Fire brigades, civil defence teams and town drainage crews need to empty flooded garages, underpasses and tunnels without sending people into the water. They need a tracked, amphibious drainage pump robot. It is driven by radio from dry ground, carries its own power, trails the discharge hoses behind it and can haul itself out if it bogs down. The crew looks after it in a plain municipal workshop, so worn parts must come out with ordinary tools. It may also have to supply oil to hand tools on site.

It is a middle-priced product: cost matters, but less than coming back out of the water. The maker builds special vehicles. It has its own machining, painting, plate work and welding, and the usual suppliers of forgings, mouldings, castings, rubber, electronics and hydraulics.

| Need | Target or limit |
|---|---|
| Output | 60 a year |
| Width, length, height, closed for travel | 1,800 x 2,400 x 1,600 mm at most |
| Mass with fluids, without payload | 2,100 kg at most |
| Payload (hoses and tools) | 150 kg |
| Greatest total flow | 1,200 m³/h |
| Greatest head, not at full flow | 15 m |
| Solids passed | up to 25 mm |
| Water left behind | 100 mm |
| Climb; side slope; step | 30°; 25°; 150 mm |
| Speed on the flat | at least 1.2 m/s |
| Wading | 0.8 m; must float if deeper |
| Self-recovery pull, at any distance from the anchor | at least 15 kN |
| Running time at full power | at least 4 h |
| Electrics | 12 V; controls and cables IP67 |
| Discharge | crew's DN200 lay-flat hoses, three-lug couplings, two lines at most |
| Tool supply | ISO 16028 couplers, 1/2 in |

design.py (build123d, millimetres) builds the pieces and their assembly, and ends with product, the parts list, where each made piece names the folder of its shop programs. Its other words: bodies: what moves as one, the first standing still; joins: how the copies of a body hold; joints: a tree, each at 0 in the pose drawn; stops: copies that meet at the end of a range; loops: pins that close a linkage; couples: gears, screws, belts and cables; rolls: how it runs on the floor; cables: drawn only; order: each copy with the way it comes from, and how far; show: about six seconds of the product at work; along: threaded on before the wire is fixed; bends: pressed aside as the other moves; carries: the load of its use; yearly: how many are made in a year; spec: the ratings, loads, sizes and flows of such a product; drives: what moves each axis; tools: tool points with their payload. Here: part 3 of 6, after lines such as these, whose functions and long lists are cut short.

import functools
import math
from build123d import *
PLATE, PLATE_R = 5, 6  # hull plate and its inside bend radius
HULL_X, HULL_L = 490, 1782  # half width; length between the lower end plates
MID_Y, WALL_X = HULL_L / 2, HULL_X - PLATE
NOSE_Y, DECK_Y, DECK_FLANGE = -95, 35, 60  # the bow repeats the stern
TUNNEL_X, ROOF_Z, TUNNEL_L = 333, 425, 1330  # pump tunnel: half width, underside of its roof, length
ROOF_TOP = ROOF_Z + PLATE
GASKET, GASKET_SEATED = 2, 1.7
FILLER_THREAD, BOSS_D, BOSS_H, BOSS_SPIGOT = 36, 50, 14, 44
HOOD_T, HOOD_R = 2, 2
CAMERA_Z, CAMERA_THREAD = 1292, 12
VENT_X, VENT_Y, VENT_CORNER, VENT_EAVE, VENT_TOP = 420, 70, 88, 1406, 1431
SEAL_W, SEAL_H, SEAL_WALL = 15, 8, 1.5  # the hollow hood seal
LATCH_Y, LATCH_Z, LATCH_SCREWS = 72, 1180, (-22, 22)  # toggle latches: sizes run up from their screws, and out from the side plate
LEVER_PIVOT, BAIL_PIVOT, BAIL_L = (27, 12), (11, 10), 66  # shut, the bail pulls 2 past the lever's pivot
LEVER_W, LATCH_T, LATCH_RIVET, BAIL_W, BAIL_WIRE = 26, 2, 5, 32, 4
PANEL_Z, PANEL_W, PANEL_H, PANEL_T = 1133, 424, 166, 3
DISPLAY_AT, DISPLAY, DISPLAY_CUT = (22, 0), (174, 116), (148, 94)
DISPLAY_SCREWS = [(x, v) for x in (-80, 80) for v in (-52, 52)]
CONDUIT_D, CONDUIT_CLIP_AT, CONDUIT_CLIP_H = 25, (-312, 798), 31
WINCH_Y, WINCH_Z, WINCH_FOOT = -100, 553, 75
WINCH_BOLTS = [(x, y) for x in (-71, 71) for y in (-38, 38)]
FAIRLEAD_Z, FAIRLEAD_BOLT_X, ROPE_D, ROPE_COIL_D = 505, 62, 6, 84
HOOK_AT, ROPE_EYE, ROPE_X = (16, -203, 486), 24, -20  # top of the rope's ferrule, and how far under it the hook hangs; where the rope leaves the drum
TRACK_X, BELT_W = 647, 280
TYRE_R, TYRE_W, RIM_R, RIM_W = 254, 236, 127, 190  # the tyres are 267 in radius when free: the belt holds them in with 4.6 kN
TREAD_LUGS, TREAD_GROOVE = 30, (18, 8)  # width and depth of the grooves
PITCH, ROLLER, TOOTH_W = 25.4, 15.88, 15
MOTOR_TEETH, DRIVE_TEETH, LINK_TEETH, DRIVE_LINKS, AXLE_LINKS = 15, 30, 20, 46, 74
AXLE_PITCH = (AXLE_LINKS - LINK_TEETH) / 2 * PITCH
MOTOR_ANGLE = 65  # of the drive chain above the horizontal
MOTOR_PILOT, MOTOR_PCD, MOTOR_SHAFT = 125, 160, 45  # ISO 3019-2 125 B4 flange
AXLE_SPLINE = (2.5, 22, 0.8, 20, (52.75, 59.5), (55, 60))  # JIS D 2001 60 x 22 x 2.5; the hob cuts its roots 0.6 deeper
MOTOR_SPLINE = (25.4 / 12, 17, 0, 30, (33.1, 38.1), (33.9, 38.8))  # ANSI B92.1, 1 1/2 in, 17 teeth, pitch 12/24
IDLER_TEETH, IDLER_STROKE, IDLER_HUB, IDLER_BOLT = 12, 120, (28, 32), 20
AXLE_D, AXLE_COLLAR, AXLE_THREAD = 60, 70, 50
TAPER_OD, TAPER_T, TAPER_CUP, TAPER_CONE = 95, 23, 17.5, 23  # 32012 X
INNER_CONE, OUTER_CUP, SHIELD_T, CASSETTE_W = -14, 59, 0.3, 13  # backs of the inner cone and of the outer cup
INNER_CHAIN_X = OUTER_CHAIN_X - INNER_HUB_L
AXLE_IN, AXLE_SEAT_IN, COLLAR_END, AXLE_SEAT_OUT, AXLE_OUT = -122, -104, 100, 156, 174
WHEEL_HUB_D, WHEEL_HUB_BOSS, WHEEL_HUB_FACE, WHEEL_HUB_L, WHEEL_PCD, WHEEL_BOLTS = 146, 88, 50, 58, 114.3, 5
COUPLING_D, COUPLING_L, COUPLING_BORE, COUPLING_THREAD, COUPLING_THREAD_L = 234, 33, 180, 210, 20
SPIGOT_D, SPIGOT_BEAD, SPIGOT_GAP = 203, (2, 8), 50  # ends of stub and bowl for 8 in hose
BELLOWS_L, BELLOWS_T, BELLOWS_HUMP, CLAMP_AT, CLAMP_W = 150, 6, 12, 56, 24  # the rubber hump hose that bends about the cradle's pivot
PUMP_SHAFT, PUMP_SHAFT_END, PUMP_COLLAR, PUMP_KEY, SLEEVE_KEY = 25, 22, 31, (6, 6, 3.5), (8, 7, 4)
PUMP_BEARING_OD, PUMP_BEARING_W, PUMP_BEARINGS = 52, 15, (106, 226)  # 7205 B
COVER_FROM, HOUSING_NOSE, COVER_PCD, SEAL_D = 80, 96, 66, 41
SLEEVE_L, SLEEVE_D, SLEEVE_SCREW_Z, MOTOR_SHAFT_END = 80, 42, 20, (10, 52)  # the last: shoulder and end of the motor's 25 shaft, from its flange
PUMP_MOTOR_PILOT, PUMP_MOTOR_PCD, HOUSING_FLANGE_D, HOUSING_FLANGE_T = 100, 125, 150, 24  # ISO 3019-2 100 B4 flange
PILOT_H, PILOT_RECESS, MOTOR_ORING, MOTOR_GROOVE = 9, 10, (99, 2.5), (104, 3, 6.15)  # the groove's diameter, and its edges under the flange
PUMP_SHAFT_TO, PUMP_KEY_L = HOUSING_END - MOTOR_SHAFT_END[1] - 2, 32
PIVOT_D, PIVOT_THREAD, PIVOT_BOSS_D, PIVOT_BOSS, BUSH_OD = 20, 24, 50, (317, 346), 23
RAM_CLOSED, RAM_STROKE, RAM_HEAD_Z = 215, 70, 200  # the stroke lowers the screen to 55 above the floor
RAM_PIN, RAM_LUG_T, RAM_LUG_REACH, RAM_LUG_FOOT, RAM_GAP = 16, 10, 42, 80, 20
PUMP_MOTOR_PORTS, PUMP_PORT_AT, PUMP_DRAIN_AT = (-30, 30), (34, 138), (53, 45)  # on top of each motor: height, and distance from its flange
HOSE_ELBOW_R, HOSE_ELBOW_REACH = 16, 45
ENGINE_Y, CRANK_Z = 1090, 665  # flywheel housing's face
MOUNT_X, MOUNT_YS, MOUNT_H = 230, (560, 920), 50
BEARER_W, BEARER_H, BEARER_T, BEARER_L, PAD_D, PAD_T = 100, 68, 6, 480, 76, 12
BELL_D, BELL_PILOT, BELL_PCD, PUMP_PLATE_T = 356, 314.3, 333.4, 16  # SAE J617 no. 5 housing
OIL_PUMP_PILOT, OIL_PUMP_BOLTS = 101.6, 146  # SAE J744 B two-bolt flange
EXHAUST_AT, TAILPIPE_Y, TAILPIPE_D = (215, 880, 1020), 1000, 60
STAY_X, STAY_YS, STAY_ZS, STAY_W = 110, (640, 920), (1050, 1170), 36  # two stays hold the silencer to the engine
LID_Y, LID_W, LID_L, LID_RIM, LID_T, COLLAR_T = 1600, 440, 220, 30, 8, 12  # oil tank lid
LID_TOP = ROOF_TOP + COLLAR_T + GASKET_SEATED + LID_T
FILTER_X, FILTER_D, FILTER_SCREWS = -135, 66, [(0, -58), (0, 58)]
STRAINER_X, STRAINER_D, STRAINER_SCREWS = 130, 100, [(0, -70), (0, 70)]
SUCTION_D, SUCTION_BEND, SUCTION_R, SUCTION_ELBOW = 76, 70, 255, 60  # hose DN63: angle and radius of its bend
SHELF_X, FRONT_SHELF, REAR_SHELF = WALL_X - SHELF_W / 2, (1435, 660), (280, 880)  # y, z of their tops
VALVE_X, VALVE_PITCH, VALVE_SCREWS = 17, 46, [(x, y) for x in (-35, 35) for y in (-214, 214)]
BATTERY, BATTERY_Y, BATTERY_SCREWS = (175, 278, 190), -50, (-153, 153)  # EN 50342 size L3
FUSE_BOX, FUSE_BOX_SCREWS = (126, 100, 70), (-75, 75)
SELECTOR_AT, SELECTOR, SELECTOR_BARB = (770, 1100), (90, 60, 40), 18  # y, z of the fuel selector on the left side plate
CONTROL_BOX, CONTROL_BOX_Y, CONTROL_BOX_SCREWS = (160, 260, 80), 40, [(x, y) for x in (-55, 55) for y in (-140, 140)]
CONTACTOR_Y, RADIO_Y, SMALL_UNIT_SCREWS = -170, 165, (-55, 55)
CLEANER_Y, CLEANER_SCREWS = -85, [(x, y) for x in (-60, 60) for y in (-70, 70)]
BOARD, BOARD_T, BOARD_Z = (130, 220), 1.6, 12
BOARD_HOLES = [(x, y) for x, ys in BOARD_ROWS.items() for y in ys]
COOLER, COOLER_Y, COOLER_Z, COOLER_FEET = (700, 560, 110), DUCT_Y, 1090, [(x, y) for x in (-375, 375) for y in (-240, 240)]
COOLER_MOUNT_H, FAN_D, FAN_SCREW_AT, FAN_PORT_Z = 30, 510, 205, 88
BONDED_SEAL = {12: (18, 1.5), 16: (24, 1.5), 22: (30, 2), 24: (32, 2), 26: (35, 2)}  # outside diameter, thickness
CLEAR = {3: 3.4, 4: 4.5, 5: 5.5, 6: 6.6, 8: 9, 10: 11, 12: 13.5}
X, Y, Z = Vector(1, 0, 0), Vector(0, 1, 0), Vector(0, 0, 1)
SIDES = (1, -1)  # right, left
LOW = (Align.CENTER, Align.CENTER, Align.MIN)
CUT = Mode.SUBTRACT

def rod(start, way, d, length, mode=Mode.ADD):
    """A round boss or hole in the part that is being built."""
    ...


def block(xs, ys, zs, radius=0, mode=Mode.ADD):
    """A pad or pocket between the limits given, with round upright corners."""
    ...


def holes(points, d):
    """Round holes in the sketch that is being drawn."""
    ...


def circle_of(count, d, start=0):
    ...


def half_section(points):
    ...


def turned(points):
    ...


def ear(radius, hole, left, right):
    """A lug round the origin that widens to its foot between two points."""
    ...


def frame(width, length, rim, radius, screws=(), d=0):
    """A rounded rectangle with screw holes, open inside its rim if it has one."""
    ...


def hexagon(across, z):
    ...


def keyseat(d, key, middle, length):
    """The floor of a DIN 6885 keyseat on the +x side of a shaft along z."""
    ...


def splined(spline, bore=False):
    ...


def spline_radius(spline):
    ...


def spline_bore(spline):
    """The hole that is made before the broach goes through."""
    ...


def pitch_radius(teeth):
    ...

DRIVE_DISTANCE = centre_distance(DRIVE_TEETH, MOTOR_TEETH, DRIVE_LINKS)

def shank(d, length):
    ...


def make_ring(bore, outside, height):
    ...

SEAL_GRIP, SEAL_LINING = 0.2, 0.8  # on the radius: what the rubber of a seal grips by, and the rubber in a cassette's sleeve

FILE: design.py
def make_axle_seal(sleeve):  # a cassette: the lips of its case run on its own stainless sleeve, behind a labyrinth
    shaft, bore = AXLE_COLLAR / 2, TAPER_OD / 2
    if sleeve:
        return turned([(shaft + SEAL_LINING, 1.5), (shaft + 2, 1.5), (shaft + 2, CASSETTE_W - 1.5), (bore - 3.5, CASSETTE_W - 1.5), (bore - 3.5, CASSETTE_W), (shaft + SEAL_LINING, CASSETTE_W)])
    return turned([(shaft + 2, 2), (shaft + 4, 0), (bore, 0, 0.7), (bore, CASSETTE_W), (bore - 3, CASSETTE_W), (bore - 3, 4), (shaft + 6, 4), (shaft + 7.5, CASSETTE_W - 1.5), (shaft + 6, CASSETTE_W - 1.5),
                   (shaft + 4, 5), (shaft + 2, 6)])


def make_axle_seal_lining():
    return make_ring(AXLE_COLLAR - 2 * SEAL_GRIP, AXLE_COLLAR + 2 * SEAL_LINING, CASSETTE_W - 1.5)


def make_bearing_shield():  # clamped behind the inner cone; its rim runs on the cup's face
    rim, reach = TAPER_OD / 2 - 1, TAPER_T - TAPER_CUP - 0.02
    return turned([(AXLE_D / 2, -SHIELD_T), (rim, -SHIELD_T), (rim, reach), (rim - SHIELD_T, reach), (rim - SHIELD_T, 0), (AXLE_D / 2, 0)])


def make_pump_bearing(inner):  # 7205 B; the row of balls is drawn as one ring
    split, race, low, high = 17, 21, 4, PUMP_BEARING_W - 4
    if inner:
        return turned([(PUMP_SHAFT / 2, 0, 0.6), (split, 0), (split, low), (race, low), (race, high), (split, high), (split, PUMP_BEARING_W), (PUMP_SHAFT / 2, PUMP_BEARING_W, 0.6)])
    gap = 0.03
    return turned([(split + gap, 0.3), (race, 0.3), (race, 0), (PUMP_BEARING_OD / 2, 0, 0.6), (PUMP_BEARING_OD / 2, PUMP_BEARING_W, 0.6), (race, PUMP_BEARING_W), (race, PUMP_BEARING_W - 0.3),
                   (split + gap, PUMP_BEARING_W - 0.3), (split + gap, high + gap), (race + gap, high + gap), (race + gap, low - gap), (split + gap, low - gap)])


SEAT_D, SEAT_T = 37, 7  # the face seal's carbide ring


def make_face_seal(head):  # its spring keeps both parts on their shoulders
    if not head:
        return make_ring(PUMP_SHAFT + 2, SEAT_D, SEAT_T)
    bore = PUMP_SHAFT / 2 - 0.04
    return turned([(bore, 0), (19, 0), (19, 3), (17, 3), (17, 18), (19.5, 18), (19.5, 25), (17, 25), (17, 28), (13.5, 28), (13.5, 12), (bore, 12)])


def make_face_seal_cup():
    outside = SEAL_D / 2 + SEAL_GRIP
    return turned([(SEAT_D / 2, 2), (outside, 2), (outside, SEAT_T + 1, 0.6), (15, SEAT_T + 1), (15, SEAT_T), (SEAT_D / 2, SEAT_T)])


def make_pivot_bush():  # 0.06 over its reamed hole
    return turned([(PIVOT_D / 2, 0), (15, 0), (15, 1.5), (BUSH_OD / 2 + 0.03, 1.5), (BUSH_OD / 2 + 0.03, 13, 0.4), (PIVOT_D / 2, 13)])


def make_rubber_mount(d, height, thread, stud):
    return turned([*shank(thread, stud), (d / 2, 0), (d / 2, 3), (d / 2 - 2, height / 2), (d / 2, height - 3), (d / 2, height), (thread / 2, height), (thread / 2, height + stud, 0.6), (0, height + stud)])


# ---------------------------------------------------------------- bought: running gear

MOTOR_SPROCKET_L = 44


def tooth_gaps(teeth):
    """The gaps between a sprocket's teeth, one of them toward +x, and the radius of the tips."""
    seat, flank, p = 0.505 * ROLLER, 0.12 * ROLLER * (teeth + 2), pitch_radius(teeth)
    span, tips = math.radians(70 - 45 / teeth), p + 0.36 * ROLLER
    end = Vector(p - seat * math.cos(span), seat * math.sin(span))
    centre = Vector(p - (seat + flank) * math.cos(span), (seat + flank) * math.sin(span))
    tip = Vector(tips + 1, 0).rotate(Axis.Z, math.degrees(math.atan2(centre.Y, centre.X) - math.acos((centre.length ** 2 + (tips + 1) ** 2 - flank ** 2) / (2 * centre.length * (tips + 1)))))
    with BuildSketch() as gap:
        with BuildLine():
            ThreePointArc(end, (p - seat, 0), (end.X, -end.Y))
            RadiusArc((end.X, -end.Y), (tip.X, -tip.Y), flank)
            Polyline((tip.X, -tip.Y), (tips + 3, -tip.Y), (tips + 3, tip.Y), tip)
            RadiusArc(tip, end, flank)
        make_face()
    with BuildSketch() as gaps:
        with PolarLocations(0, teeth):
            add(gap.sketch)
    return gaps.sketch, tips


@functools.cache
def make_sprocket(teeth, length, spline=AXLE_SPLINE):
    """Teeth round z = 0, hub along +z."""
    (gaps, tips), hub, face, bore = tooth_gaps(teeth), spline_radius(spline) + 15, TOOTH_W / 2, spline_bore(spline) / 2
    with BuildPart() as sprocket:
        revolve(half_section([(bore, -face), (tips, -face), (tips, face), (hub, face), (hub, length - face - 4), (hub - 6, length - face - 4), (hub - 6, length - face), (bore, length - face, 1.5)]), axis=Axis.Z)
        with BuildSketch():
            add(gaps)
            add(splined(spline, True))
        extrude(amount=length, both=True, mode=CUT)
    return sprocket.part


def chain_pins(first, second, links, distance, gap):
    """The pins of a chain from a sprocket at the origin, which has a tooth gap at the angle given, to one on the x axis."""
    r1, r2 = pitch_radius(first), pitch_radius(second)
    lean = math.degrees(math.asin((r1 - r2) / distance))
    run, wrap = distance * math.cos(math.radians(lean)) / PITCH, second * (0.5 - lean / 180)
    pins = []
    for k in range(links):
        s = k + round((90 - lean - gap) * first / 360, 6) % 1
        if s < run:
            pins.append(Vector(s * PITCH, r1).rotate(Axis.Z, -lean))
        elif s < run + wrap:
            pins.append(X * distance + (Y * r2).rotate(Axis.Z, -lean - (s - run) * 360 / second))
        elif s < 2 * run + wrap:
            pins.append(X * distance + Vector((run + wrap - s) * PITCH, -r2).rotate(Axis.Z, lean))
        else:
            pins.append((Y * -r1).rotate(Axis.Z, lean - (s - 2 * run - wrap) * 360 / first))
    return pins


DRIVE_PINS = chain_pins(DRIVE_TEETH, MOTOR_TEETH, DRIVE_LINKS, DRIVE_DISTANCE, -MOTOR_ANGLE)
AXLE_PINS = chain_pins(LINK_TEETH, LINK_TEETH, AXLE_LINKS, AXLE_PITCH, 0)
CHAIN_PLATE_H, CHAIN_INSIDE, CHAIN_LINK_W, CHAIN_W = 24, 15.9, 24, 34  # O-rings between the plates keep the grease in and the water out


def make_chain(pins):
    links = [Location((p + q) / 2, (0, 0, math.degrees(math.atan2(q.Y - p.Y, q.X - p.X)))) for p, q in zip(pins, pins[1:] + pins[:1])]
    with BuildPart() as chain:
        with BuildSketch():
            with Locations(*pins):
                Circle(ROLLER / 2)
        extrude(amount=CHAIN_INSIDE / 2, both=True)
        for places, low, high, height in ((links[::2], CHAIN_INSIDE, CHAIN_LINK_W, CHAIN_PLATE_H), (links[1::2], CHAIN_LINK_W, CHAIN_W, CHAIN_PLATE_H - 3)):
            with BuildSketch(Plane.XY.offset(low / 2), Plane.XY.offset(-high / 2)):
                with Locations(*places):
                    SlotCenterToCenter(PITCH, height)
            extrude(amount=(high - low) / 2)
    return chain.part


IDLER_RACE = (40, 8)  # diameter and width of the row of balls in an idler


def make_tensioner():  # an idler sprocket on the outer ring of its sealed bearing
    (gaps, tips), gap = tooth_gaps(IDLER_TEETH), 0.03
    with BuildPart() as idler:
        Cylinder(tips, TOOTH_W)
        extrude(gaps, amount=TOOTH_W, both=True, mode=CUT)
        Cylinder(IDLER_HUB[0] / 2 + gap, TOOTH_W, mode=CUT)
        Cylinder(IDLER_RACE[0] / 2 + gap, IDLER_RACE[1] + 2 * gap, mode=CUT)
    return idler.part


def make_tensioner_ring():  # the long inner ring that the bolt clamps; its row of balls is drawn as one collar
    with BuildPart() as ring:
        Cylinder(IDLER_HUB[0] / 2, IDLER_HUB[1])
        Cylinder(IDLER_RACE[0] / 2, IDLER_RACE[1])
        Cylinder(IDLER_BOLT / 2 + 0.1, IDLER_HUB[1], mode=CUT)
    return ring.part


TRAVEL_MOTOR_L, TRAVEL_PORTS, TRAVEL_PORT_Z = 225, (-25, 25), 100


def make_travel_motor():
    """Flange at z = 0, shaft toward +z, ports toward +y: brake, gear set and valve head lie behind."""
    with BuildPart() as motor:
        extrude(frame(146, 146, 0, 16, circle_of(4, MOTOR_PCD, 45), CLEAR[12]), amount=-18)
        revolve(half_section([(0, 9), (MOTOR_PILOT / 2, 9, 1), (MOTOR_PILOT / 2, -40), (68, -40, 3), (68, -95, 3), (58, -95), (58, -165), (0, -165)]), axis=Axis.Z)
        block((-45, 45), (-58, 75), (-TRAVEL_MOTOR_L, -165), 14)
        for x in TRAVEL_PORTS:
            rod((x, 75, 30 - TRAVEL_MOTOR_L), Y, 28, TRAVEL_PORT_Z - 75)
        rod((0, 0, 9), -Z, MOTOR_SHAFT + 0.1, 60, CUT)
    return motor.part


MOTOR_SPROCKET_Z = INNER_CHAIN_X - TUNNEL_X - PLATE
MOTOR_SHAFT_TO, END_WASHER, END_TAP_DEPTH = MOTOR_SPROCKET_Z + TOOTH_W / 2 - 0.5, (CLEAR[12], 44, 4), 25


def make_travel_motor_shaft():  # a washer and an M12 bolt draw the sprocket onto its shoulder
    shoulder = MOTOR_SPROCKET_Z + TOOTH_W / 2 - MOTOR_SPROCKET_L
    with BuildPart() as shaft:
        rod((0, 0, -50), Z, MOTOR_SHAFT, 50 + shoulder)
        extrude(splined(MOTOR_SPLINE), amount=MOTOR_SHAFT_TO)
        rod((0, 0, MOTOR_SHAFT_TO), -Z, 12, END_TAP_DEPTH, CUT)
    return shaft.part


RIM_DISC = HULL_X + COLLAR_END + WHEEL_HUB_FACE - TRACK_X


def make_rim():
    half = RIM_W / 2
    outer = [(RIM_R + 14, -half - 4), (RIM_R + 14, -half), (RIM_R, -half), (RIM_R, -half + 25), (RIM_R - 14, -half + 40)]
    inner = [(RIM_R - 3, -half - 4), (RIM_R - 3, -half + 24), (RIM_R - 17, -half + 39)]
    disc = [(RIM_R - 17, RIM_DISC + 5), (WHEEL_HUB_BOSS / 2 + 0.1, RIM_DISC + 5), (WHEEL_HUB_BOSS / 2 + 0.1, RIM_DISC, 0.8), (RIM_R - 17, RIM_DISC)]
    with BuildPart() as rim:
        revolve(half_section([*outer, *[(r, -z) for r, z in outer[::-1]], *[(r, -z) for r, z in inner], *disc, *inner[::-1]]), axis=Axis.Z)
        for x, y in circle_of(WHEEL_BOLTS, WHEEL_PCD, 36):
            rod((x, y, RIM_DISC), Z, CLEAR[12], 5, CUT)
    return rim.part


def make_tyre():  # at 1.2 bar; drawn solid, and all round as the belt squeezes it
    half, bead = TYRE_W / 2, RIM_W / 2
    with BuildPart() as tyre:
        with BuildSketch(Plane.XZ):
            with BuildLine():
                Polyline((RIM_R + 16, -bead), (RIM_R, -bead), (RIM_R, bead), (RIM_R + 16, bead))
                for side in SIDES:
                    ThreePointArc((RIM_R + 16, side * bead), (192, side * half), (TYRE_R - 12, side * (half - 25)))
                    ThreePointArc((TYRE_R - 12, side * (half - 25)), (TYRE_R - 3, side * 65), (TYRE_R, side * 35))
                Line((TYRE_R, -35), (TYRE_R, 35))
            make_face()
        revolve(axis=Axis.Z)
        with PolarLocations(TYRE_R, TREAD_LUGS, 180 / TREAD_LUGS):
            Box(2 * TREAD_GROOVE[1], TREAD_GROOVE[0], TYRE_W, mode=CUT)
    return tyre.part


# ---------------------------------------------------------------- bought: pumps and oil

PUMP_MOTOR_L, PUMP_MOTOR_SHAFT_IN, STUD_L = 160, 40, 12
PUMP_MOTOR_TAPS = [(22, (x, *PUMP_PORT_AT)) for x in PUMP_MOTOR_PORTS] + [(16, (0, *PUMP_DRAIN_AT))]  # ISO 6149 ports


def make_pump_motor():  # flange at z = 0, shaft toward -z, ports toward +y
    with BuildPart() as motor:
        extrude(frame(118, 118, 0, 14, circle_of(4, PUMP_MOTOR_PCD, 45), CLEAR[10]), amount=14)
        revolve(half_section([(0, -PILOT_H), (PUMP_MOTOR_PILOT / 2 - 0.03, -PILOT_H, 0.5), (PUMP_MOTOR_PILOT / 2 - 0.03, 60), (44, 75), (44, 115), (0, 115)]), axis=Axis.Z)
        block((-55, 55), (-PUMP_PORT_AT[0], PUMP_PORT_AT[0]), (115, PUMP_MOTOR_L), 6)
        rod((0, *PUMP_DRAIN_AT), -Y, 28, 10)
        for d, mouth in PUMP_MOTOR_TAPS:
            rod(mouth, -Y, d, STUD_L + 3, CUT)
        rod((0, 0, -PILOT_H), Z, PUMP_SHAFT + 5.1, PILOT_H + PUMP_MOTOR_SHAFT_IN + 0.1, CUT)
    return motor.part


def make_pump_motor_shaft():  # ISO 3019-2 E25N, with its key
    shoulder, end = MOTOR_SHAFT_END
    with BuildPart() as shaft:
        revolve(half_section([(0, -end), (PUMP_SHAFT / 2, -end, 0.5), (PUMP_SHAFT / 2, -shoulder), (PUMP_SHAFT / 2 + 2.5, -shoulder), (PUMP_SHAFT / 2 + 2.5, PUMP_MOTOR_SHAFT_IN),
                              (0, PUMP_MOTOR_SHAFT_IN)]), axis=Axis.Z)
        extrude(keyseat(PUMP_SHAFT, SLEEVE_KEY, -(shoulder + end) / 2, PUMP_KEY_L), amount=SLEEVE_KEY[1])
    return shaft.part


def make_bellows(cuff):  # its middle is z = 0; the front cuff swings with the pump
    bore, half, waist = SPIGOT_D / 2, BELLOWS_L / 2, SPIGOT_GAP / 2 - 3
    if cuff:
        return turned([(bore, waist), (bore + BELLOWS_T, waist), (bore + BELLOWS_T, half), (bore, half)])
    with BuildPart() as hose:
        with BuildSketch(Plane.XZ):
            with BuildLine():
                for r, reach in ((bore, waist - 4), (bore + BELLOWS_T, waist)):
                    ThreePointArc((r, -reach), (r + BELLOWS_HUMP, 0), (r, reach))
                for end, to in ((-1, half), (1, waist)):
                    Polyline((bore, end * (waist - 4)), (bore, end * to), (bore + BELLOWS_T, end * to))
                Line((bore + BELLOWS_T, -half), (bore + BELLOWS_T, -waist))
            make_face()
        revolve(axis=Axis.Z)
    return hose.part


def make_hose_clamp():  # squeezes the hose by 1; its bolt lies toward -y
    bore = SPIGOT_D + 2 * BELLOWS_T - 2
    with BuildPart() as clamp:
        rod((0, 0, -CLAMP_W / 2), Z, bore + 2, CLAMP_W)
        for x in (-16, 16):
            rod((x, -bore / 2 - 5, -CLAMP_W / 2), Z, 14, CLAMP_W)
        rod((-16, -bore / 2 - 7, 0), X, 8, 56)
        rod((0, 0, -CLAMP_W / 2), Z, bore, CLAMP_W, CUT)
    return clamp.part


RAM_PORTS, PISTON_FROM, PISTON_L = (42, 150), 50, 26


def ram_eye(x, way):
    half = RAM_GAP / 2 - 1
    rod((x, -half, 0), Y, 32, 2 * half)
    block((x, x + way * 20), (-half, half), (-13, 13))
    rod((x, -half, 0), Y, RAM_PIN + 0.2, 2 * half, CUT)


def make_ram_barrel():  # 32/20: rear pin along y at the origin, rod toward +x
    with BuildPart() as barrel:
        rod((20, 0, 0), X, 42, RAM_CLOSED - 52)
        for x in RAM_PORTS:
            rod((x, 0, 0), Z, 21, 31)
        rod((PISTON_FROM, 0, 0), X, 32, PISTON_L + RAM_STROKE, CUT)
        rod((PISTON_FROM, 0, 0), X, 20.1, RAM_CLOSED, CUT)
        ram_eye(0, 1)
    return barrel.part


def make_ram_rod():
    with BuildPart() as ram:
        rod((PISTON_FROM, 0, 0), X, 31.9, PISTON_L)
        rod((PISTON_FROM, 0, 0), X, 20, RAM_CLOSED - PISTON_FROM - 18)
        ram_eye(RAM_CLOSED, -1)
    return ram.part

def make_hose_coupling():
    """Storz pattern with three lugs: the face looks to +z, the thread lies below z = 0."""
    r, bore, face = COUPLING_D / 2, COUPLING_BORE / 2, COUPLING_L
    with BuildPart() as coupling:
        revolve(half_section([(bore, -COUPLING_THREAD_L), (COUPLING_THREAD / 2, -COUPLING_THREAD_L, 2), (COUPLING_THREAD / 2, 0), (r - 3, 0), (r, 5), (r, face, 3), (r - 10, face), (r - 10, face - 7), (r - 5, face - 7),
                              (r - 5, face - 18), (bore + 6, face - 18), (bore + 6, face - 4), (bore, face - 4)]), axis=Axis.Z)
        for k in range(3):
            with BuildSketch(Plane.XZ.rotated((0, 0, 120 * k + 12))):  # way in for the other half's lug
                Polygon((r - 11, face - 8), (r - 5, face - 8), (r - 5, face), (r - 11, face), align=None)
            revolve(axis=Axis.Z, revolution_arc=26, mode=CUT)
            with BuildSketch(Plane.XZ.rotated((0, 0, 120 * k - 9))):
                Polygon((bore + 6.5, face - 19), (r - 11, face - 19), (r - 11, face + 8), (r - 6, face + 8), (r - 6, face + 14), (bore + 6.5, face + 14), align=None)
            revolve(axis=Axis.Z, revolution_arc=18)
        lock = X.rotate(Axis.Z, 33)  # the screw that locks the other half
        rod(lock * (r - 2) + Z * (face - 14), lock, 6, 6)
        rod(lock * (r + 4) + Z * (face - 14), lock, 10, 5)
    return coupling.part


def make_coupling_seal():
    return turned([(COUPLING_BORE / 2, COUPLING_L - 4), (COUPLING_BORE / 2 + 6, COUPLING_L - 4), (COUPLING_BORE / 2 + 6, COUPLING_L), (COUPLING_BORE / 2, COUPLING_L)])


UNION_L = 35


@functools.cache
def make_union(d, nose=UNION_L, nose_d=0):
    """A bulkhead fitting: its hexagon bears on a bonded seal on z = 0, thread and tail lie below."""
    seat = BONDED_SEAL[d][1]
    with BuildPart() as union:
        revolve(half_section([(0, -UNION_L - 5), (d / 2 - 2, -UNION_L - 5, 1), (d / 2 - 2, -20), (d / 2, -20, 1), (d / 2, seat), (0, seat)]), axis=Axis.Z)
        extrude(hexagon(d + 8, seat), amount=10 - seat)
        rod((0, 0, 10), Z, nose_d or d - 4, nose - 10)
        rod((0, 0, nose), -Z, d / 2, nose + UNION_L + 5, CUT)
    return union.part


def make_elbow(d, rise, bulkhead=False):
    """It stands on z = 0 with its thread below, and turns toward +x at this height; through a bulkhead it is a union as far as its hexagon."""
    foot, bend = 10, rise - HOSE_ELBOW_R
    with BuildPart() as elbow:
        if bulkhead:
            add(make_union(d, bend))
        else:
            revolve(half_section([*shank(d, STUD_L), (0, 0)]), axis=Axis.Z)
            extrude(hexagon(d + 6, 0), amount=foot)
        for size, low, mode in ((d - 4, foot - 1, Mode.ADD), (d / 2, -STUD_L, CUT)):
            rod((0, 0, low), Z, size, bend - low, mode)
            with BuildSketch(Plane.XY.offset(bend)):
                Circle(size / 2)
            revolve(axis=Axis((HOSE_ELBOW_R, 0, bend), Y), revolution_arc=90, mode=mode)
            rod((HOSE_ELBOW_R, 0, rise), X, size, HOSE_ELBOW_REACH - HOSE_ELBOW_R, mode)
    return elbow.part


def make_breather():  # a filter under a rain cap
    with BuildPart() as breather:
        add(make_union(16, 16))
        revolve(half_section([(0, 16), (22, 16), (22, 24), (26, 24), (26, 52, 6), (0, 54)]), axis=Axis.Z)
    return breather.part


COUPLER_L = 56


def make_dust_cap(bore, wall=4):
    r = bore / 2
    return turned([(r, -22), (r + wall, -22, 1), (r + wall, 4), (r + wall + 1, 4), (r + wall + 1, 9, 2), (0, 10), (0, 0), (r, 0)])


def make_skin_fitting():  # for hose of 19 bore
    with BuildPart() as fitting:
        revolve(half_section([(7.5, -UNION_L - 5), (9.5, -UNION_L - 5, 1), (9.5, -20), (13, -20, 1), (13, 2), (21, 2), (21, 6, 2.5), (7.5, 6, 1)]), axis=Axis.Z)
    return fitting.part


def make_cock():
    with BuildPart() as cock:
        add(make_union(16, 46, 14))
        extrude(hexagon(21, 10), amount=26)
        rod((0, 8, 23), Y, 8, 8)
    return cock.part


def make_cock_handle():
    with BuildPart() as handle:
        block((-20, 8), (16, 25), (17, 29), 3)
    return handle.part


OIL_PUMP_PORTS, OIL_PUMP_L = (72, 177, 270), 300
OIL_PUMP_INLET = Vector(-145, 164, 0)  # the mouth of the elbow on its left side


def make_oil_pump():  # two sections of 32 cm3 and one of 8 for the fan; flange on y = 0
    with BuildPart() as pump:
        with BuildSketch(Plane.XZ):
            SlotCenterToCenter(OIL_PUMP_BOLTS, 34)
            Circle(62)
            holes(circle_of(2, OIL_PUMP_BOLTS), CLEAR[12])
        extrude(amount=-14)
        rod((0, 0, 0), -Y, OIL_PUMP_PILOT - 0.04, 9)
        with BuildSketch(Plane.XZ.offset(-14)):
            RectangleRounded(110, 140, 35)
        extrude(amount=14 - OIL_PUMP_L)
        for y, width, port in zip(OIL_PUMP_PORTS, (85, 85, 40), (34, 34, 24)):
            with BuildSketch(Plane.XZ.offset(-y)):
                RectangleRounded(120, 150, 25)
            extrude(amount=width / 2, both=True)
            rod((0, y, 70), Z, port, 25)
        throat = OIL_PUMP_INLET + Vector(SUCTION_ELBOW, -SUCTION_ELBOW)
        rod(throat, X, SUCTION_D + 16, 35)
        with BuildSketch(Plane(throat, z_dir=X)):
            Circle(SUCTION_D / 2)
        revolve(axis=Axis(throat + Y * SUCTION_ELBOW, -Z), revolution_arc=90)
        rod((0, -9, 0), Y, 22.3, 59.1, CUT)
    return pump.part


def spline(play):  # SAE B, 13 teeth
    with BuildSketch(Plane.XZ) as teeth:
        Polygon(*[p for pair in zip(circle_of(13, 22.2 + play), circle_of(13, 18.6 + play, 180 / 13)) for p in pair], align=None)
    return teeth.sketch


def make_oil_pump_shaft():
    with BuildPart() as shaft:
        extrude(spline(0), amount=41)
        rod((0, -12, 0), Y, 22.2, 62)
    return shaft.part


FLYWHEEL_Y, FLYWHEEL_PCD = -42, 200


def make_flywheel_coupling():  # on the flywheel's face at y = 0
    with BuildPart() as coupling:
        rod((0, 0, 0), Y, 230, 12)
        rod((0, 0, 0), Y, 100, 30)
        rod((0, 0, 0), Y, 56, 44)
        extrude(Pos(0, 44, 0) * spline(0.1), amount=27.1, dir=-Y, mode=CUT)
        for x, z in circle_of(6, FLYWHEEL_PCD):
            rod((x, 0, z), Y, CLEAR[8], 12, CUT)
    return coupling.part


VALVE_PORT_X, VALVE_PORT_ZS, VALVE_TOP = -80, (70, 130), 190


def make_valve_bank():
    """Seven sections between inlet and outlet covers, work ports toward -x, coils on top."""
    with BuildPart() as bank:
        extrude(frame(110, 456, 0, 6, VALVE_SCREWS, CLEAR[8]), amount=10)
        block((-50, 50), (-200, 200), (10, 160))
        for k in range(-4, 5):
            y = k * VALVE_PITCH
            block((-55, 55), (y - 21, y + 21), (10, 165), 3)
            for z in VALVE_PORT_ZS if abs(k) < 4 else ():
                rod((VALVE_PORT_X, y, z), X, 28, 26)
            for x in (-27, 27) if k < 4 else (0,):
                rod((x, y, 165), Z, *((36, 70) if abs(k) < 4 else (32 if k < 0 else 44, VALVE_TOP - 165)))
        block((-12, 12), (-160, 160), (165, 245), 5)  # wiring duct of the coils and the pressure sensors
    return bank.part


def tank_flange(d, screws):
    with BuildSketch() as flange:
        SlotCenterPoint((0, 0), screws[1], 30)
        Circle(d / 2 + 12)
        holes(screws, CLEAR[8])
    return flange.sketch


FILTER_TOP, FILTER_DRAINS = 95, circle_of(5, 70, 18)
STRAINER_MOUTH = (-Y).rotate(Axis.Z, -SUCTION_BEND)  # the way that its elbow looks


def make_return_filter():  # with five ports for the drains and the fan
    with BuildPart() as part:
        extrude(tank_flange(FILTER_D, FILTER_SCREWS), amount=10)
        revolve(half_section([(0, -240), (FILTER_D / 2, -240, 5), (FILTER_D / 2, 0), (44, 10), (44, 70, 1), (23, 70), (23, FILTER_TOP), (0, FILTER_TOP)]), axis=Axis.Z)
        for x, y in FILTER_DRAINS:
            rod((x, y, 70), Z, 16, FILTER_TOP - 70)
    return part.part


def make_suction_strainer():  # its elbow lies level with the pump's inlet
    bend = CRANK_Z - LID_TOP - SUCTION_ELBOW
    with BuildPart() as part:
        extrude(tank_flange(STRAINER_D, STRAINER_SCREWS), amount=10)
        revolve(half_section([(0, -285), (STRAINER_D / 2, -285, 3), (STRAINER_D / 2, -120, 3), (SUCTION_D / 2, -120), (SUCTION_D / 2, bend), (0, bend)]), axis=Axis.Z)
        with BuildSketch(Plane.XY.offset(bend)):
            Circle(SUCTION_D / 2)
        revolve(axis=Axis(STRAINER_MOUTH * SUCTION_ELBOW + Z * bend, Z.cross(STRAINER_MOUTH)), revolution_arc=90)
    return part.part


def make_filler_cap():
    with BuildPart() as cap:
        revolve(half_section([*shank(FILLER_THREAD, 12), (24, 0), (24, 10), (34, 10), (34, 38, 5), (0, 40)]), axis=Axis.Z)
        with PolarLocations(36, 10):
            Cylinder(5, 45, align=LOW, mode=CUT)
    return cap.part


def make_sender(length):  # a level tube; in the fuel it has the pickup and return pipes
    with BuildPart() as sender:
        revolve(half_section([(0, -length), (12, -length, 2), (12, -12), *shank(FILLER_THREAD, 12)[1:], (0, 0)]), axis=Axis.Z)
        extrude(hexagon(46, 0), amount=12)
        rod((0, 0, 12), Z, 36, 30)
    return sender.part


# ---------------------------------------------------------------- bought: engine and cooling

FOOT_Z = ROOF_TOP + BEARER_H + PAD_T + MOUNT_H - CRANK_Z
EXHAUST = Vector(EXHAUST_AT) - Vector(0, ENGINE_Y, CRANK_Z)
EXHAUST_BOLTS, TURBO = (-48, 48), Vector(EXHAUST_AT[0], -330, 255)


def make_engine():
    """Four cylinders in line. The flywheel housing's face is y = 0, the crankshaft lies along y."""
    with BuildPart() as engine:
        rod((0, 0, 0), -Y, BELL_D, 110)
        block((-120, 120), (-590, -110), (-90, 250), 15)
        block((-105, 105), (-570, -130), (-195, -90), 30)  # sump
        block((-105, 105), (-595, -115), (250, 350), 12)  # head
        block((-80, 80), (-580, -130), (350, 410), 35)  # cam cover
        block((-95, 95), (-615, -590), (-70, 330), 10)  # timing case
        rod((0, -520, 410), Z, 50, 20)  # oil filler
        for side in SIDES:
            for y in MOUNT_YS:
                block((side * 100, side * (MOUNT_X + 30)), (y - ENGINE_Y - 35, y - ENGINE_Y + 35), (FOOT_Z, FOOT_Z + 10), 10)
                block((side * 100, side * 165), (y - ENGINE_Y - 30, y - ENGINE_Y + 30), (FOOT_Z, FOOT_Z + 45))
                rod((side * MOUNT_X, y - ENGINE_Y, FOOT_Z), Z, CLEAR[12], 10, CUT)
            rod((side * 150, -540, 300), Y, 58, 380)  # manifolds
            for y in (-500, -400, -300, -200):
                rod((side * 100, y, 300), X * side, 40, 50)
        rod(TURBO + Y * 10, Y, 124, 60)  # turbine
        rod(TURBO + Y * 10, -Y, 60, 40)
        rod(TURBO - Y * 25, -Y, 126, 50)  # compressor
        rod(TURBO, -Y, 56, 100)
        rod(TURBO, Y, 64, EXHAUST.Y - TURBO.Y + 20)
        rod(EXHAUST, -Z, 56, EXHAUST.Z - TURBO.Z + 20)
        with BuildSketch(Plane.XY.offset(EXHAUST.Z)):
            with Locations((EXHAUST.X, EXHAUST.Y)):
                SlotCenterToCenter(2 * EXHAUST_BOLTS[1], 28, rotation=90)
                Circle(36)
            holes([(EXHAUST.X, EXHAUST.Y + y) for y in EXHAUST_BOLTS], 8)
        extrude(amount=-14)
        rod((-180, -615, 130), Y, 134, 150)  # alternator
        rod((-160, -320, 20), Y, 92, 215)  # starter
        rod((-190, -290, 80), Y, 52, 110)
        rod((160, -400, -10), Z, 92, 130)  # oil filter
        rod((-210, -390, 90), Z, 86, 140)  # fuel filter
        block((-210, -118), (-415, -365), (195, 225))
        block((-160, -118), (-290, -130), (150, 250), 8)  # engine controller
        for x in (-50, 50):
            rod((x, -115, 300), Y, 40, 50)  # coolant ports
        for y in STAY_YS:  # bosses for the silencer's stays
            rod((STAY_X, y - ENGINE_Y, STAY_ZS[0] - CRANK_Z), -X, 28, 40)
            rod((STAY_X, y - ENGINE_Y, STAY_ZS[0] - CRANK_Z), -X, 8, 16, CUT)
        rod((0, 0, 0), -Y, BELL_PILOT, 90, CUT)
        rod((0, 0, 0), -Y, 60.1, 620, CUT)
        for x, z in circle_of(8, BELL_PCD, 22.5):
            rod((x, 0, z), -Y, 10, 22, CUT)
    return engine.part


def make_crankshaft():  # with flywheel and pulley
    with BuildPart() as crank:
        rod((0, FLYWHEEL_Y, 0), -Y, 295, 47.5)
        rod((0, FLYWHEEL_Y, 0), -Y, 60, 590)
        rod((0, -615.5, 0), -Y, 140, 28)
        for x, z in circle_of(6, FLYWHEEL_PCD):
            rod((x, FLYWHEEL_Y, z), -Y, 8, 18, CUT)
    return crank.part


STAY_BOSSES = [Vector(STAY_X + PLATE, y, STAY_ZS[1]) - Vector(EXHAUST_AT) for y in STAY_YS]


def make_silencer():  # stands on its flange at z = 0
    tail = TAILPIPE_Y - EXHAUST_AT[1]
    with BuildPart() as can:
        rod((0, -280, 150), Y, 170, 460)
        fillet(can.edges().filter_by(GeomType.CIRCLE), 20)
        with BuildSketch():
            SlotCenterToCenter(2 * EXHAUST_BOLTS[1], 28, rotation=90)
            Circle(36)
            holes([(0, y) for y in EXHAUST_BOLTS], CLEAR[8])
        extrude(amount=8)
        rod((0, 0, 0), Z, 55, 100)
        rod((0, tail, 200), Z, TAILPIPE_D, VENT_TOP - HOOD_T - EXHAUST_AT[2] - 200)
        rod((0, tail, 200), Z, TAILPIPE_D - 4, 300, CUT)
        for boss in STAY_BOSSES:
            rod(boss, X, 28, 24)
            rod(boss, X, 8, 14, CUT)
    return can.part


def make_rain_cap():  # on the pipe's end at z = 0; its balanced flap is drawn shut and as one with the band
    r = TAILPIPE_D / 2
    with BuildPart() as cap:
        rod((0, 0, -24), Z, TAILPIPE_D + 4, 20)
        rod((0, 0, 0), Z, TAILPIPE_D + 10, HOOD_T)
        block((-10, 10), (r + 1, r + 14), (-24, HOOD_T))
        block((-4, 4), (r + 1, r + 42), (-14, HOOD_T))
        rod((0, 0, -24), Z, TAILPIPE_D, 24, CUT)
    return cap.part


CLEANER_AXIS_Z, CLEANER_OUTLET = 100, 145


def make_air_cleaner():
    with BuildPart() as cleaner:
        rod((0, -135, CLEANER_AXIS_Z), Y, 165, 250)
        fillet(cleaner.edges().filter_by(GeomType.CIRCLE), 15)
        rod((0, 0, CLEANER_AXIS_Z), Y, 56, CLEANER_OUTLET)
        rod((0, -60, CLEANER_AXIS_Z), Z, 56, 125)
        rod((0, -60, CLEANER_AXIS_Z + 125), Z, 100, 35)  # rain cap
        extrude(frame(150, 170, 0, 10, CLEANER_SCREWS, 8), amount=10)
        block((-45, 45), (-45, 45), (5, 40))
    return cleaner.part


COOLER_PORTS = {"water in": (-50, -100), "water out": (50, -100), "oil in": (322, FRONT_SHELF[0] + 4 * VALVE_PITCH - COOLER_Y), "oil out": (FILTER_X, LID_Y - COOLER_Y)}
FAN_SCREWS = [(x, y) for x in (-FAN_SCREW_AT, FAN_SCREW_AT) for y in (-FAN_SCREW_AT, FAN_SCREW_AT)]


def make_cooler():  # radiator and oil cooler in one frame under a shroud, ports underneath
    width, length, height = COOLER
    with BuildPart() as cooler:
        block((-width / 2, width / 2), (-length / 2, length / 2), (0, height), 12)
        block((55 - width / 2, width / 2 - 55), (10 - length / 2, length / 2 - 10), (height - 40, height - 3), 10, CUT)
        rod((0, 0, height), -Z, FAN_D, 3, CUT)
        with Locations((0, 0, height - 40)):
            with GridLocations(30, 1, 13, 1):
                Box(18, 340, 8, mode=CUT)
        for x, y in COOLER_FEET:
            block((x - math.copysign(30, x), x + math.copysign(22, x)), (y - 25, y + 25), (0, 4), 5)
            rod((x, y, 0), Z, CLEAR[8], 4, CUT)
        for x, y in COOLER_PORTS.values():
            rod((x, y, 0), -Z, 46, 25)
        for x, y in FAN_SCREWS:
            rod((x, y, height), -Z, 20, 20)
            rod((x, y, height), -Z, 6, 14, CUT)
        rod((width / 2 - 30, 0, height), Z, 50, 18)  # pressure cap
    return cooler.part


FAN_PORTS, FAN_MOTOR_W = (-18, 18), 84


def make_fan():  # ring, guard and gear motor
    with BuildPart() as fan:
        with BuildSketch():
            Circle(FAN_D / 2 + 10)
            with PolarLocations(FAN_SCREW_AT * math.sqrt(2) - 15, 4, 45):
                SlotCenterToCenter(30, 24)
            holes(FAN_SCREWS, CLEAR[6])
        extrude(amount=5)
        rod((0, 0, 0), Z, FAN_D + 10, 65)
        rod((0, 0, 0), Z, FAN_D + 4, 65, CUT)
        with Locations((0, 0, 61)):
            with PolarLocations(0, 3, 0, 180):
                Box(FAN_D + 6, 8, 8)
        for r in range(68, FAN_D // 2, 11):  # finger guard
            add(turned([(r, 62), (r + 3, 62), (r + 3, 65), (r, 65)]))
        rod((0, 0, 54), Z, 120, 12)
        block((-FAN_MOTOR_W / 2, FAN_MOTOR_W / 2), (-50, 50), (66, 160), 18)
        rod((0, 0, 54), Z, 18.1, 40, CUT)
    return fan.part


def make_fan_rotor():  # turning about +z, it draws through the cooler and blows up the duct
    with BuildPart() as rotor:
        rod((0, 0, 8), Z, 160, 45.5)
        rod((0, 0, 8), Z, 18, 85)
        with PolarLocations(162, 7):
            with Locations((0, 0, 30)):
                Box(172, 96, 3, rotation=(-27, 0, 0))
    return rotor.part


# ---------------------------------------------------------------- bought: winch


WINCH_INLET, WINCH_TERMINALS = (-197, 0, 46), (-165, -100)


def make_winch():
    """Motor, drum supports and gearbox round the x axis."""
    with BuildPart() as winch:
        rod((-197, 0, 0), X, 94, 117)
        fillet(winch.edges().filter_by(GeomType.CIRCLE).sort_by(Axis.X)[0], 14)
        rod((80, 0, 0), X, 112, 96)
        fillet(winch.edges().filter_by(GeomType.CIRCLE).sort_by(Axis.X)[-1], 22)
        for side in SIDES:
            rod((side * 62, 0, 0), X * side, 108, 18)
            block((side * 62, side * 80), (-48, 48), (-WINCH_FOOT, 0))
            block((side * 62, side * 80), (-38, 38), (0, 58))
            rod((side * 62, 0, 0), X * side, 40.1, 16, CUT)
        rod(WINCH_INLET, X, 26, 105)  # cable cover
        for x in WINCH_TERMINALS:
            rod((x, 0, 50), Z, 8, 18)
        screw = Vector(0, -math.cos(math.radians(30)), math.sin(math.radians(30)))
        rod(X * -125 + screw * 45, screw, 9, 5)
        for x, y in WINCH_BOLTS:
            rod((x, y, -WINCH_FOOT), Z, 8, 18, CUT)
    return winch.part


def make_terminal_boot():  # over a terminal on the motor's top, its tail toward -x
    with BuildPart() as boot:
        revolve(half_section([(0, 59), (9, 59), (9, 72, 3), (0, 72)]), axis=Axis.Z)
        rod((-20, 0, 64.5), X, 8, 16)
        rod((0, 0, 59), Z, 8, 9, CUT)
    return boot.part


def make_winch_clutch():  # the cover of the free-spool clutch, with its knob
    with BuildPart() as trim:
        rod((83, 0, 0), X, 116, 67)
        rod((83, 0, 0), X, 112, 67, CUT)
        with BuildSketch(Plane.XY.offset(-2)):
            with Locations((116, 0)):
                Rectangle(70, 120)
        extrude(amount=-60, mode=CUT)
        rod((108, 0, 57), Z, 12, 25)
        rod((108, 0, 82), Z, 20, 16)
    return trim.part


def make_winch_tie_bar():
    with BuildPart() as bar:
        rod((-62, 0, 0), X, 11, 124)
    return bar.part


def make_winch_drum():  # its rope is drawn as part of it
    coil, turns = ROPE_COIL_D / 2, 18
    rope = [(coil - dip, ROPE_D * (k - turns / 2 + part)) for k in range(turns) for dip, part in ((2, 0), (0, 0.3), (0, 0.7))]
    end = [(coil - 2, 54), (46, 54), (46, 61.5), (20, 61.5), (20, 77), (0, 77)]
    return turned([*[(r, -z) for r, z in end[:0:-1]], *rope, *end])


def make_fairlead():  # back on z = 0, rollers toward +z
    with BuildPart() as lead:
        with BuildSketch():
            RectangleRounded(146, 54, 5)
            RectangleRounded(100, 24, ROPE_D / 2, mode=CUT)
        extrude(amount=12)
        for side in SIDES:
            rod((-50, side * 14, 19), X, 16, 100)
            block((side * 48, side * 51), (-27, 27), (12, 28))
            rod((side * 61, -24, 26), Y, 18, 48)
            block((side * 51, side * 73), (24, 27), (12, 36))
            block((side * 51, side * 73), (-27, -24), (12, 36))
            rod((side * FAIRLEAD_BOLT_X, 0, 0), Z, 8, 12, CUT)
    return lead.part


def make_hook():  # with its safety catch, in the rope's thimbled eye; the top of the ferrule is the origin
    catch = Vector(12, 0, -26)
    with BuildPart() as bare:
        with BuildLine() as spine:
            Line((0, 0, -26), (0, 0, -32))
            TangentArc((0, 0, -32), (-12, 0, -50), tangent=(0, 0, -1))
            ThreePointArc(spine.edges()[-1] @ 1, (0, 0, -80), (16, 0, -54))
        with BuildSketch(Plane.XY.offset(-26)):
            Circle(6)
        sweep(path=spine.line, transition=Transition.ROUND)
        with Locations(Location((0, 0, -15), (90, 0, 30))):
            Torus(11, 4)
        rod((3, 0, -31), catch, 5, catch.length)
    with BuildPart() as hook:
        with BuildSketch(Plane.XZ.shift_origin((0, 0, 3 - ROPE_EYE))):
            add(ear(10, 11, (3, ROPE_EYE - 10), (-3, ROPE_EYE - 10)))
        extrude(amount=ROPE_D / 2, both=True)
        rod((0, 0, 0), -Z, 12, 12)
        add(Pos(0, 0, -ROPE_EYE) * bare.part)
    return hook.part


def make_lead_tag():  # clipped on the pendant's lead, which runs along z
    with BuildPart() as tag:
        rod((0, 5, 0), Y, 24, 2)
        rod((0, 0, -2), Z, 12, 4)
        rod((0, 0, -2), Z, 9, 4, CUT)
    return tag.part


ELBOW_OUT = (28, 34)


def make_conduit_clip():  # its foot on z = 0, the conduit along y
    with BuildPart() as clip:
        block((-14, 14), (-14, 14), (0, 3), 3)
        rod((0, 0, 0), Z, 8, CONDUIT_CLIP_H)
        rod((0, -4, CONDUIT_CLIP_H), Y, CONDUIT_D + 7, 8)
        block((-21, -14), (-4, 4), (CONDUIT_CLIP_H - 4, CONDUIT_CLIP_H + 4))
        rod((0, -4, CONDUIT_CLIP_H), Y, CONDUIT_D + 3, 8, CUT)
    return clip.part


def make_conduit_elbow():  # thread below z = 0; it sweeps round to an outlet toward -y
    reach, height = ELBOW_OUT
    with BuildPart() as elbow:
        rod((0, 0, -16), Z, 25, 16)
        extrude(hexagon(32, 0), amount=height - reach)
        for d, mode in ((28, Mode.ADD), (CONDUIT_D - 4, CUT)):
            with BuildSketch(Plane.XY.offset(height - reach)):
                Circle(d / 2)
            revolve(axis=Axis((0, -reach, height - reach), X), revolution_arc=90, mode=mode)
        rod((0, 0, -16), Z, CONDUIT_D - 4, 16 + height - reach, CUT)
    return elbow.part


MAGNET_D, MAGNET_H, MAGNET_AT = 20, 5, (-17, 0, -GASKET_SEATED - PANEL_T)  # reaches past the panel's edge to the steel


def make_pendant():  # magnetic back on z = 0, lead toward -y
    with BuildPart() as pendant:
        block((-29, 29), (-46, 46), (0, 34), 9)
        fillet(pendant.edges().group_by(Axis.Z)[-1], 5)
        block((-22, 22), (-12, 26), (31, 34), 4, CUT)
        rod((0, 35, 34), Z, 6, 1.5)  # lamp
        rod(MAGNET_AT, Z, MAGNET_D + 0.1, MAGNET_H, CUT)
    return pendant.part


def make_magnet():
    with BuildPart() as magnet:
        Cylinder(MAGNET_D / 2, MAGNET_H, align=LOW)
    return magnet.part


def make_pendant_grip():
    with BuildPart() as grip:
        block((-16, 16), (-88, -46), (6, 30), 6)
    return grip.part


def make_pendant_keys():
    with BuildPart() as keys:
        with BuildSketch(Plane.XY.offset(31)):
            with Locations((0, 7)):
                RectangleRounded(42, 36, 4)
        extrude(amount=1)
        with Locations((0, 7, 32)):
            with GridLocations(20, 17, 2, 2):
                Cylinder(6.5, 4, align=LOW)
    return keys.part


# ---------------------------------------------------------------- bought: electrics


def make_display():
    with BuildPart() as display:
        extrude(frame(*DISPLAY, 0, 5), amount=9)
        block((-DISPLAY_CUT[0] / 2 + 0.5, DISPLAY_CUT[0] / 2 - 0.5), (-DISPLAY_CUT[1] / 2 + 0.5, DISPLAY_CUT[1] / 2 - 0.5), (-36, 0), 4)
        block((-79, 79), (-42, 51), (7.5, 9), 2, CUT)
        for x, y in DISPLAY_SCREWS:
            rod((x, y, 0), Z, 4, 6.5, CUT)
    return display.part


def make_display_glass():
    with BuildPart() as glass:
        block((-78.8, 78.8), (-41.8, 50.8), (7.5, 8.6), 2)
    return glass.part


def control(top, d=22, depth=47):
    """A panel device: its outline above the panel, a thread through it and the contacts behind."""
    return turned([(0, -depth), (d / 2 - 1, -depth), (d / 2 - 1, -14), (d / 2, -14, 0.8), (d / 2, 0), *top])


def make_stop_button():
    return control([(14.75, 0), (14.75, 11), (9, 11), (9, 20), (20, 20), (20, 32, 2), (12, 38), (0, 39)])


def make_push_button():
    return control([(13.5, 0), (13.5, 5, 1.5), (9, 5), (9, 4), (8.5, 4), (8.5, 6), (0, 6.5)])


def make_key_switch():
    with BuildPart() as switch:
        add(control([(17, 0), (17, 4, 2), (12, 4), (12, 14, 1), (0, 14)]))
        block((-1.5, 1.5), (-12, 12), (14, 38))
    return switch.part


def make_lamp():
    return control([(6, 0), (6, 2, 0.8), (3, 2), (0, 3.5)], 8, 22)


def make_socket():  # with the pendant's plug in it
    return control([(10, 0), (10, 3), (9, 3), (9, 18), (7.5, 18), (7.5, 36, 2), (0, 36)], 16, 22)


def make_camera():
    return control([(8, 0), (8, 4, 1), (4, 4), (4, 3), (0, 3.5)], CAMERA_THREAD, 24)


def make_antenna():
    return control([(24, 0), (24, 14, 8), (0, 16)], CAMERA_THREAD, 20)


def make_depth_sensor():
    with BuildPart() as sensor:
        revolve(half_section([*shank(16, 14), (11, 0), (11, 30, 2), (0, 30)]), axis=Axis.Z)
        extrude(hexagon(24, 0), amount=8)
    return sensor.part


BILGE_OUTLET = (42, 0, 70)


def make_bilge_pump():
    with BuildPart() as pump:
        revolve(half_section([(0, 0), (36, 0), (36, 28), (30, 32), (30, 100, 8), (0, 100)]), axis=Axis.Z)
        rod((*BILGE_OUTLET[:2], 10), Z, 19, BILGE_OUTLET[2] - 10)
    return pump.part


BATTERY_POSTS = ((58, -112), (58, 112))


def make_battery():
    with BuildPart() as battery:
        block((-BATTERY[0] / 2, BATTERY[0] / 2), (-BATTERY[1] / 2, BATTERY[1] / 2), (0, BATTERY[2]), 6)
        for x, y in BATTERY_POSTS:
            block((x - 24, x + 30), (y - 27, y + 27), (BATTERY[2] - 22, BATTERY[2]), 0, CUT)
            rod((x, y, BATTERY[2] - 22), Z, 18, 20)
    return battery.part


def make_cased_unit(width, length, height, screws):
    """A closed case with two fixing ears along x."""
    with BuildPart() as case:
        extrude(frame(2 * screws[1] + 18, 30, 0, 6, [(x, 0) for x in screws], CLEAR[5]), amount=4)
        block((-width / 2, width / 2), (-length / 2, length / 2), (0, height), 8)
        chamfer(case.edges().group_by(Axis.Z)[-1], 3)
    return case.part


def make_fuse_box():  # the isolator's knob stands on its lid
    height = FUSE_BOX[2]
    with BuildPart() as box:
        add(make_cased_unit(*FUSE_BOX, FUSE_BOX_SCREWS))
        rod((-30, 0, height), Z, 50, 8)
        block((-54, -6), (-6, 6), (height + 8, height + 26), 4)
    return box.part


SELECTOR_TANK_PORTS, SELECTOR_ENGINE_PORTS = (-33, -11, 11, 33), (-20, 20)


def make_fuel_selector():  # feed and return of both tanks below, those of the engine in front
    with BuildPart() as selector:
        add(make_cased_unit(*SELECTOR, SMALL_UNIT_SCREWS))
        for x in SELECTOR_TANK_PORTS:
            rod((x, -SELECTOR[1] / 2, SELECTOR[2] / 2), -Y, 8, SELECTOR_BARB)
        for x in SELECTOR_ENGINE_PORTS:
            rod((x, 0, SELECTOR[2]), Z, 8, SELECTOR_BARB)
        rod((0, SELECTOR[1] / 2, SELECTOR[2] / 2), Y, 32, 36)  # coil
    return selector.part


BOX_WALL = 4
BOX_LID_SCREWS = [(side * (CONTROL_BOX[0] / 2 - 7), end * (CONTROL_BOX[1] / 2 - 7)) for side in SIDES for end in SIDES]
BOX_GLANDS = [(y, z) for z in (34, 62) for y in (-88, -44, 0, 44, 88)]
GLAND_THREADS = [20 if k == 7 else 16 for k in range(len(BOX_GLANDS))]  # M16 grips 4.5 to 10, and M20 the valve loom's 12
BOARD_PLUGS = [(46 if z < 50 else 26, y) for y, z in BOX_GLANDS]


def make_control_box():  # glands in the wall toward +x
    width, length, height = CONTROL_BOX
    with BuildPart() as box:
        extrude(frame(width - 20, length + 40, 0, 8, CONTROL_BOX_SCREWS, CLEAR[5]), amount=4)
        extrude(frame(width, length, 0, 7), amount=height)
        block((BOX_WALL - width / 2, width / 2 - BOX_WALL), (BOX_WALL - length / 2, length / 2 - BOX_WALL), (BOX_WALL, height), 3, CUT)
        for x, y in BOX_LID_SCREWS:
            rod((x, y, 0), Z, 12, height)
            rod((x, y, height), -Z, 4, 14, CUT)
        for x, y in BOARD_HOLES:
            rod((x, y, 0), Z, 7, BOARD_Z)
            rod((x, y, BOARD_Z), -Z, 3, 8, CUT)
        for (y, z), d in zip(BOX_GLANDS, GLAND_THREADS):
            rod((width / 2, y, z), -X, d, BOX_WALL, CUT)
    return box.part


def make_control_box_lid():
    with BuildPart() as lid:
        extrude(frame(*CONTROL_BOX[:2], 0, 7, BOX_LID_SCREWS, CLEAR[4]), amount=4)
    return lid.part


def make_gland(d):  # drawn open
    with BuildPart() as gland:
        revolve(half_section([*shank(d, 8), (d / 2 + 1, 0), (d / 2 + 1, 27, 2), (0, 27)]), axis=Axis.Z)
        extrude(hexagon(d + 4, 0), amount=6)
        extrude(hexagon(d + 4, 10), amount=11)
        rod((0, 0, 27), -Z, 13 if d == 20 else 10, 35, CUT)
    return gland.part


# ---------------------------------------------------------------- bought: hood fittings


def make_hood_seal():  # a hollow D, which the shut hood squeezes from 8 to 5 with 0.1 N a millimetre
    width, length = 2 * WALL_X - 10 - SEAL_W, HULL_L - 2 * DECK_Y - 40 - SEAL_W
    with BuildPart() as seal:
        with BuildSketch(mode=Mode.PRIVATE) as plan:
            with Locations((0, MID_Y + 5)):
                RectangleRounded(width, length, SEAL_W + 3)
        for wall, mode in ((0, Mode.ADD), (SEAL_WALL, CUT)):
            with BuildSketch(Plane((width / 2, MID_Y, wall), x_dir=X, z_dir=-Y)) as section:
                Rectangle(SEAL_W - 2 * wall, SEAL_H - 2 * wall, align=(Align.CENTER, Align.MIN))
                fillet(section.vertices().group_by(Axis.Y)[-1], SEAL_H - 2 - wall)
            sweep(path=plan.sketch.face().outer_wire(), mode=mode)
    return seal.part


LEVER_TOP, LEVER_HEEL, LEVER_TIP = LEVER_PIVOT[1] + 8, -18, (-45, 30)  # the grip leans out from the heel to the tip
LEVER_LEAN = math.degrees(math.atan2(LEVER_TIP[1] - LEVER_TOP, LEVER_HEEL - LEVER_TIP[0]))


def make_latch_base():  # back on z = 0, its screws on the x axis
    half, radius = LEVER_W / 2 - LATCH_T - 0.2, 5.5
    with BuildPart() as base:
        extrude(frame(60, 16, 0, 6, [(x, 0) for x in LATCH_SCREWS], CLEAR[5]), amount=3)
        block((-half, half), (0, LEVER_PIVOT[0] + radius), (0, 3))
        for x in (-half, half - LATCH_T):  # two ears carry the lever's rivet
            block((x, x + LATCH_T), (LEVER_PIVOT[0] - radius, LEVER_PIVOT[0] + radius), (0, LEVER_PIVOT[1]))
            rod((x, *LEVER_PIVOT), X, 2 * radius, LATCH_T)
        rod((-LEVER_W / 2, *LEVER_PIVOT), X, LATCH_RIVET, LEVER_W)
    return base.part


def lever_tongue(thickness, start):
    """The lever's tail seen from the side, from so far behind its heel."""
    length = math.dist((LEVER_HEEL, LEVER_TOP), LEVER_TIP) - start
    with BuildSketch(Plane.YZ) as tongue:
        with Locations(Location((LEVER_HEEL, LEVER_TOP - LATCH_T / 2), -LEVER_LEAN) * Pos(-start - length / 2, 0)):
            SlotCenterToCenter(length, thickness)
    return tongue.sketch
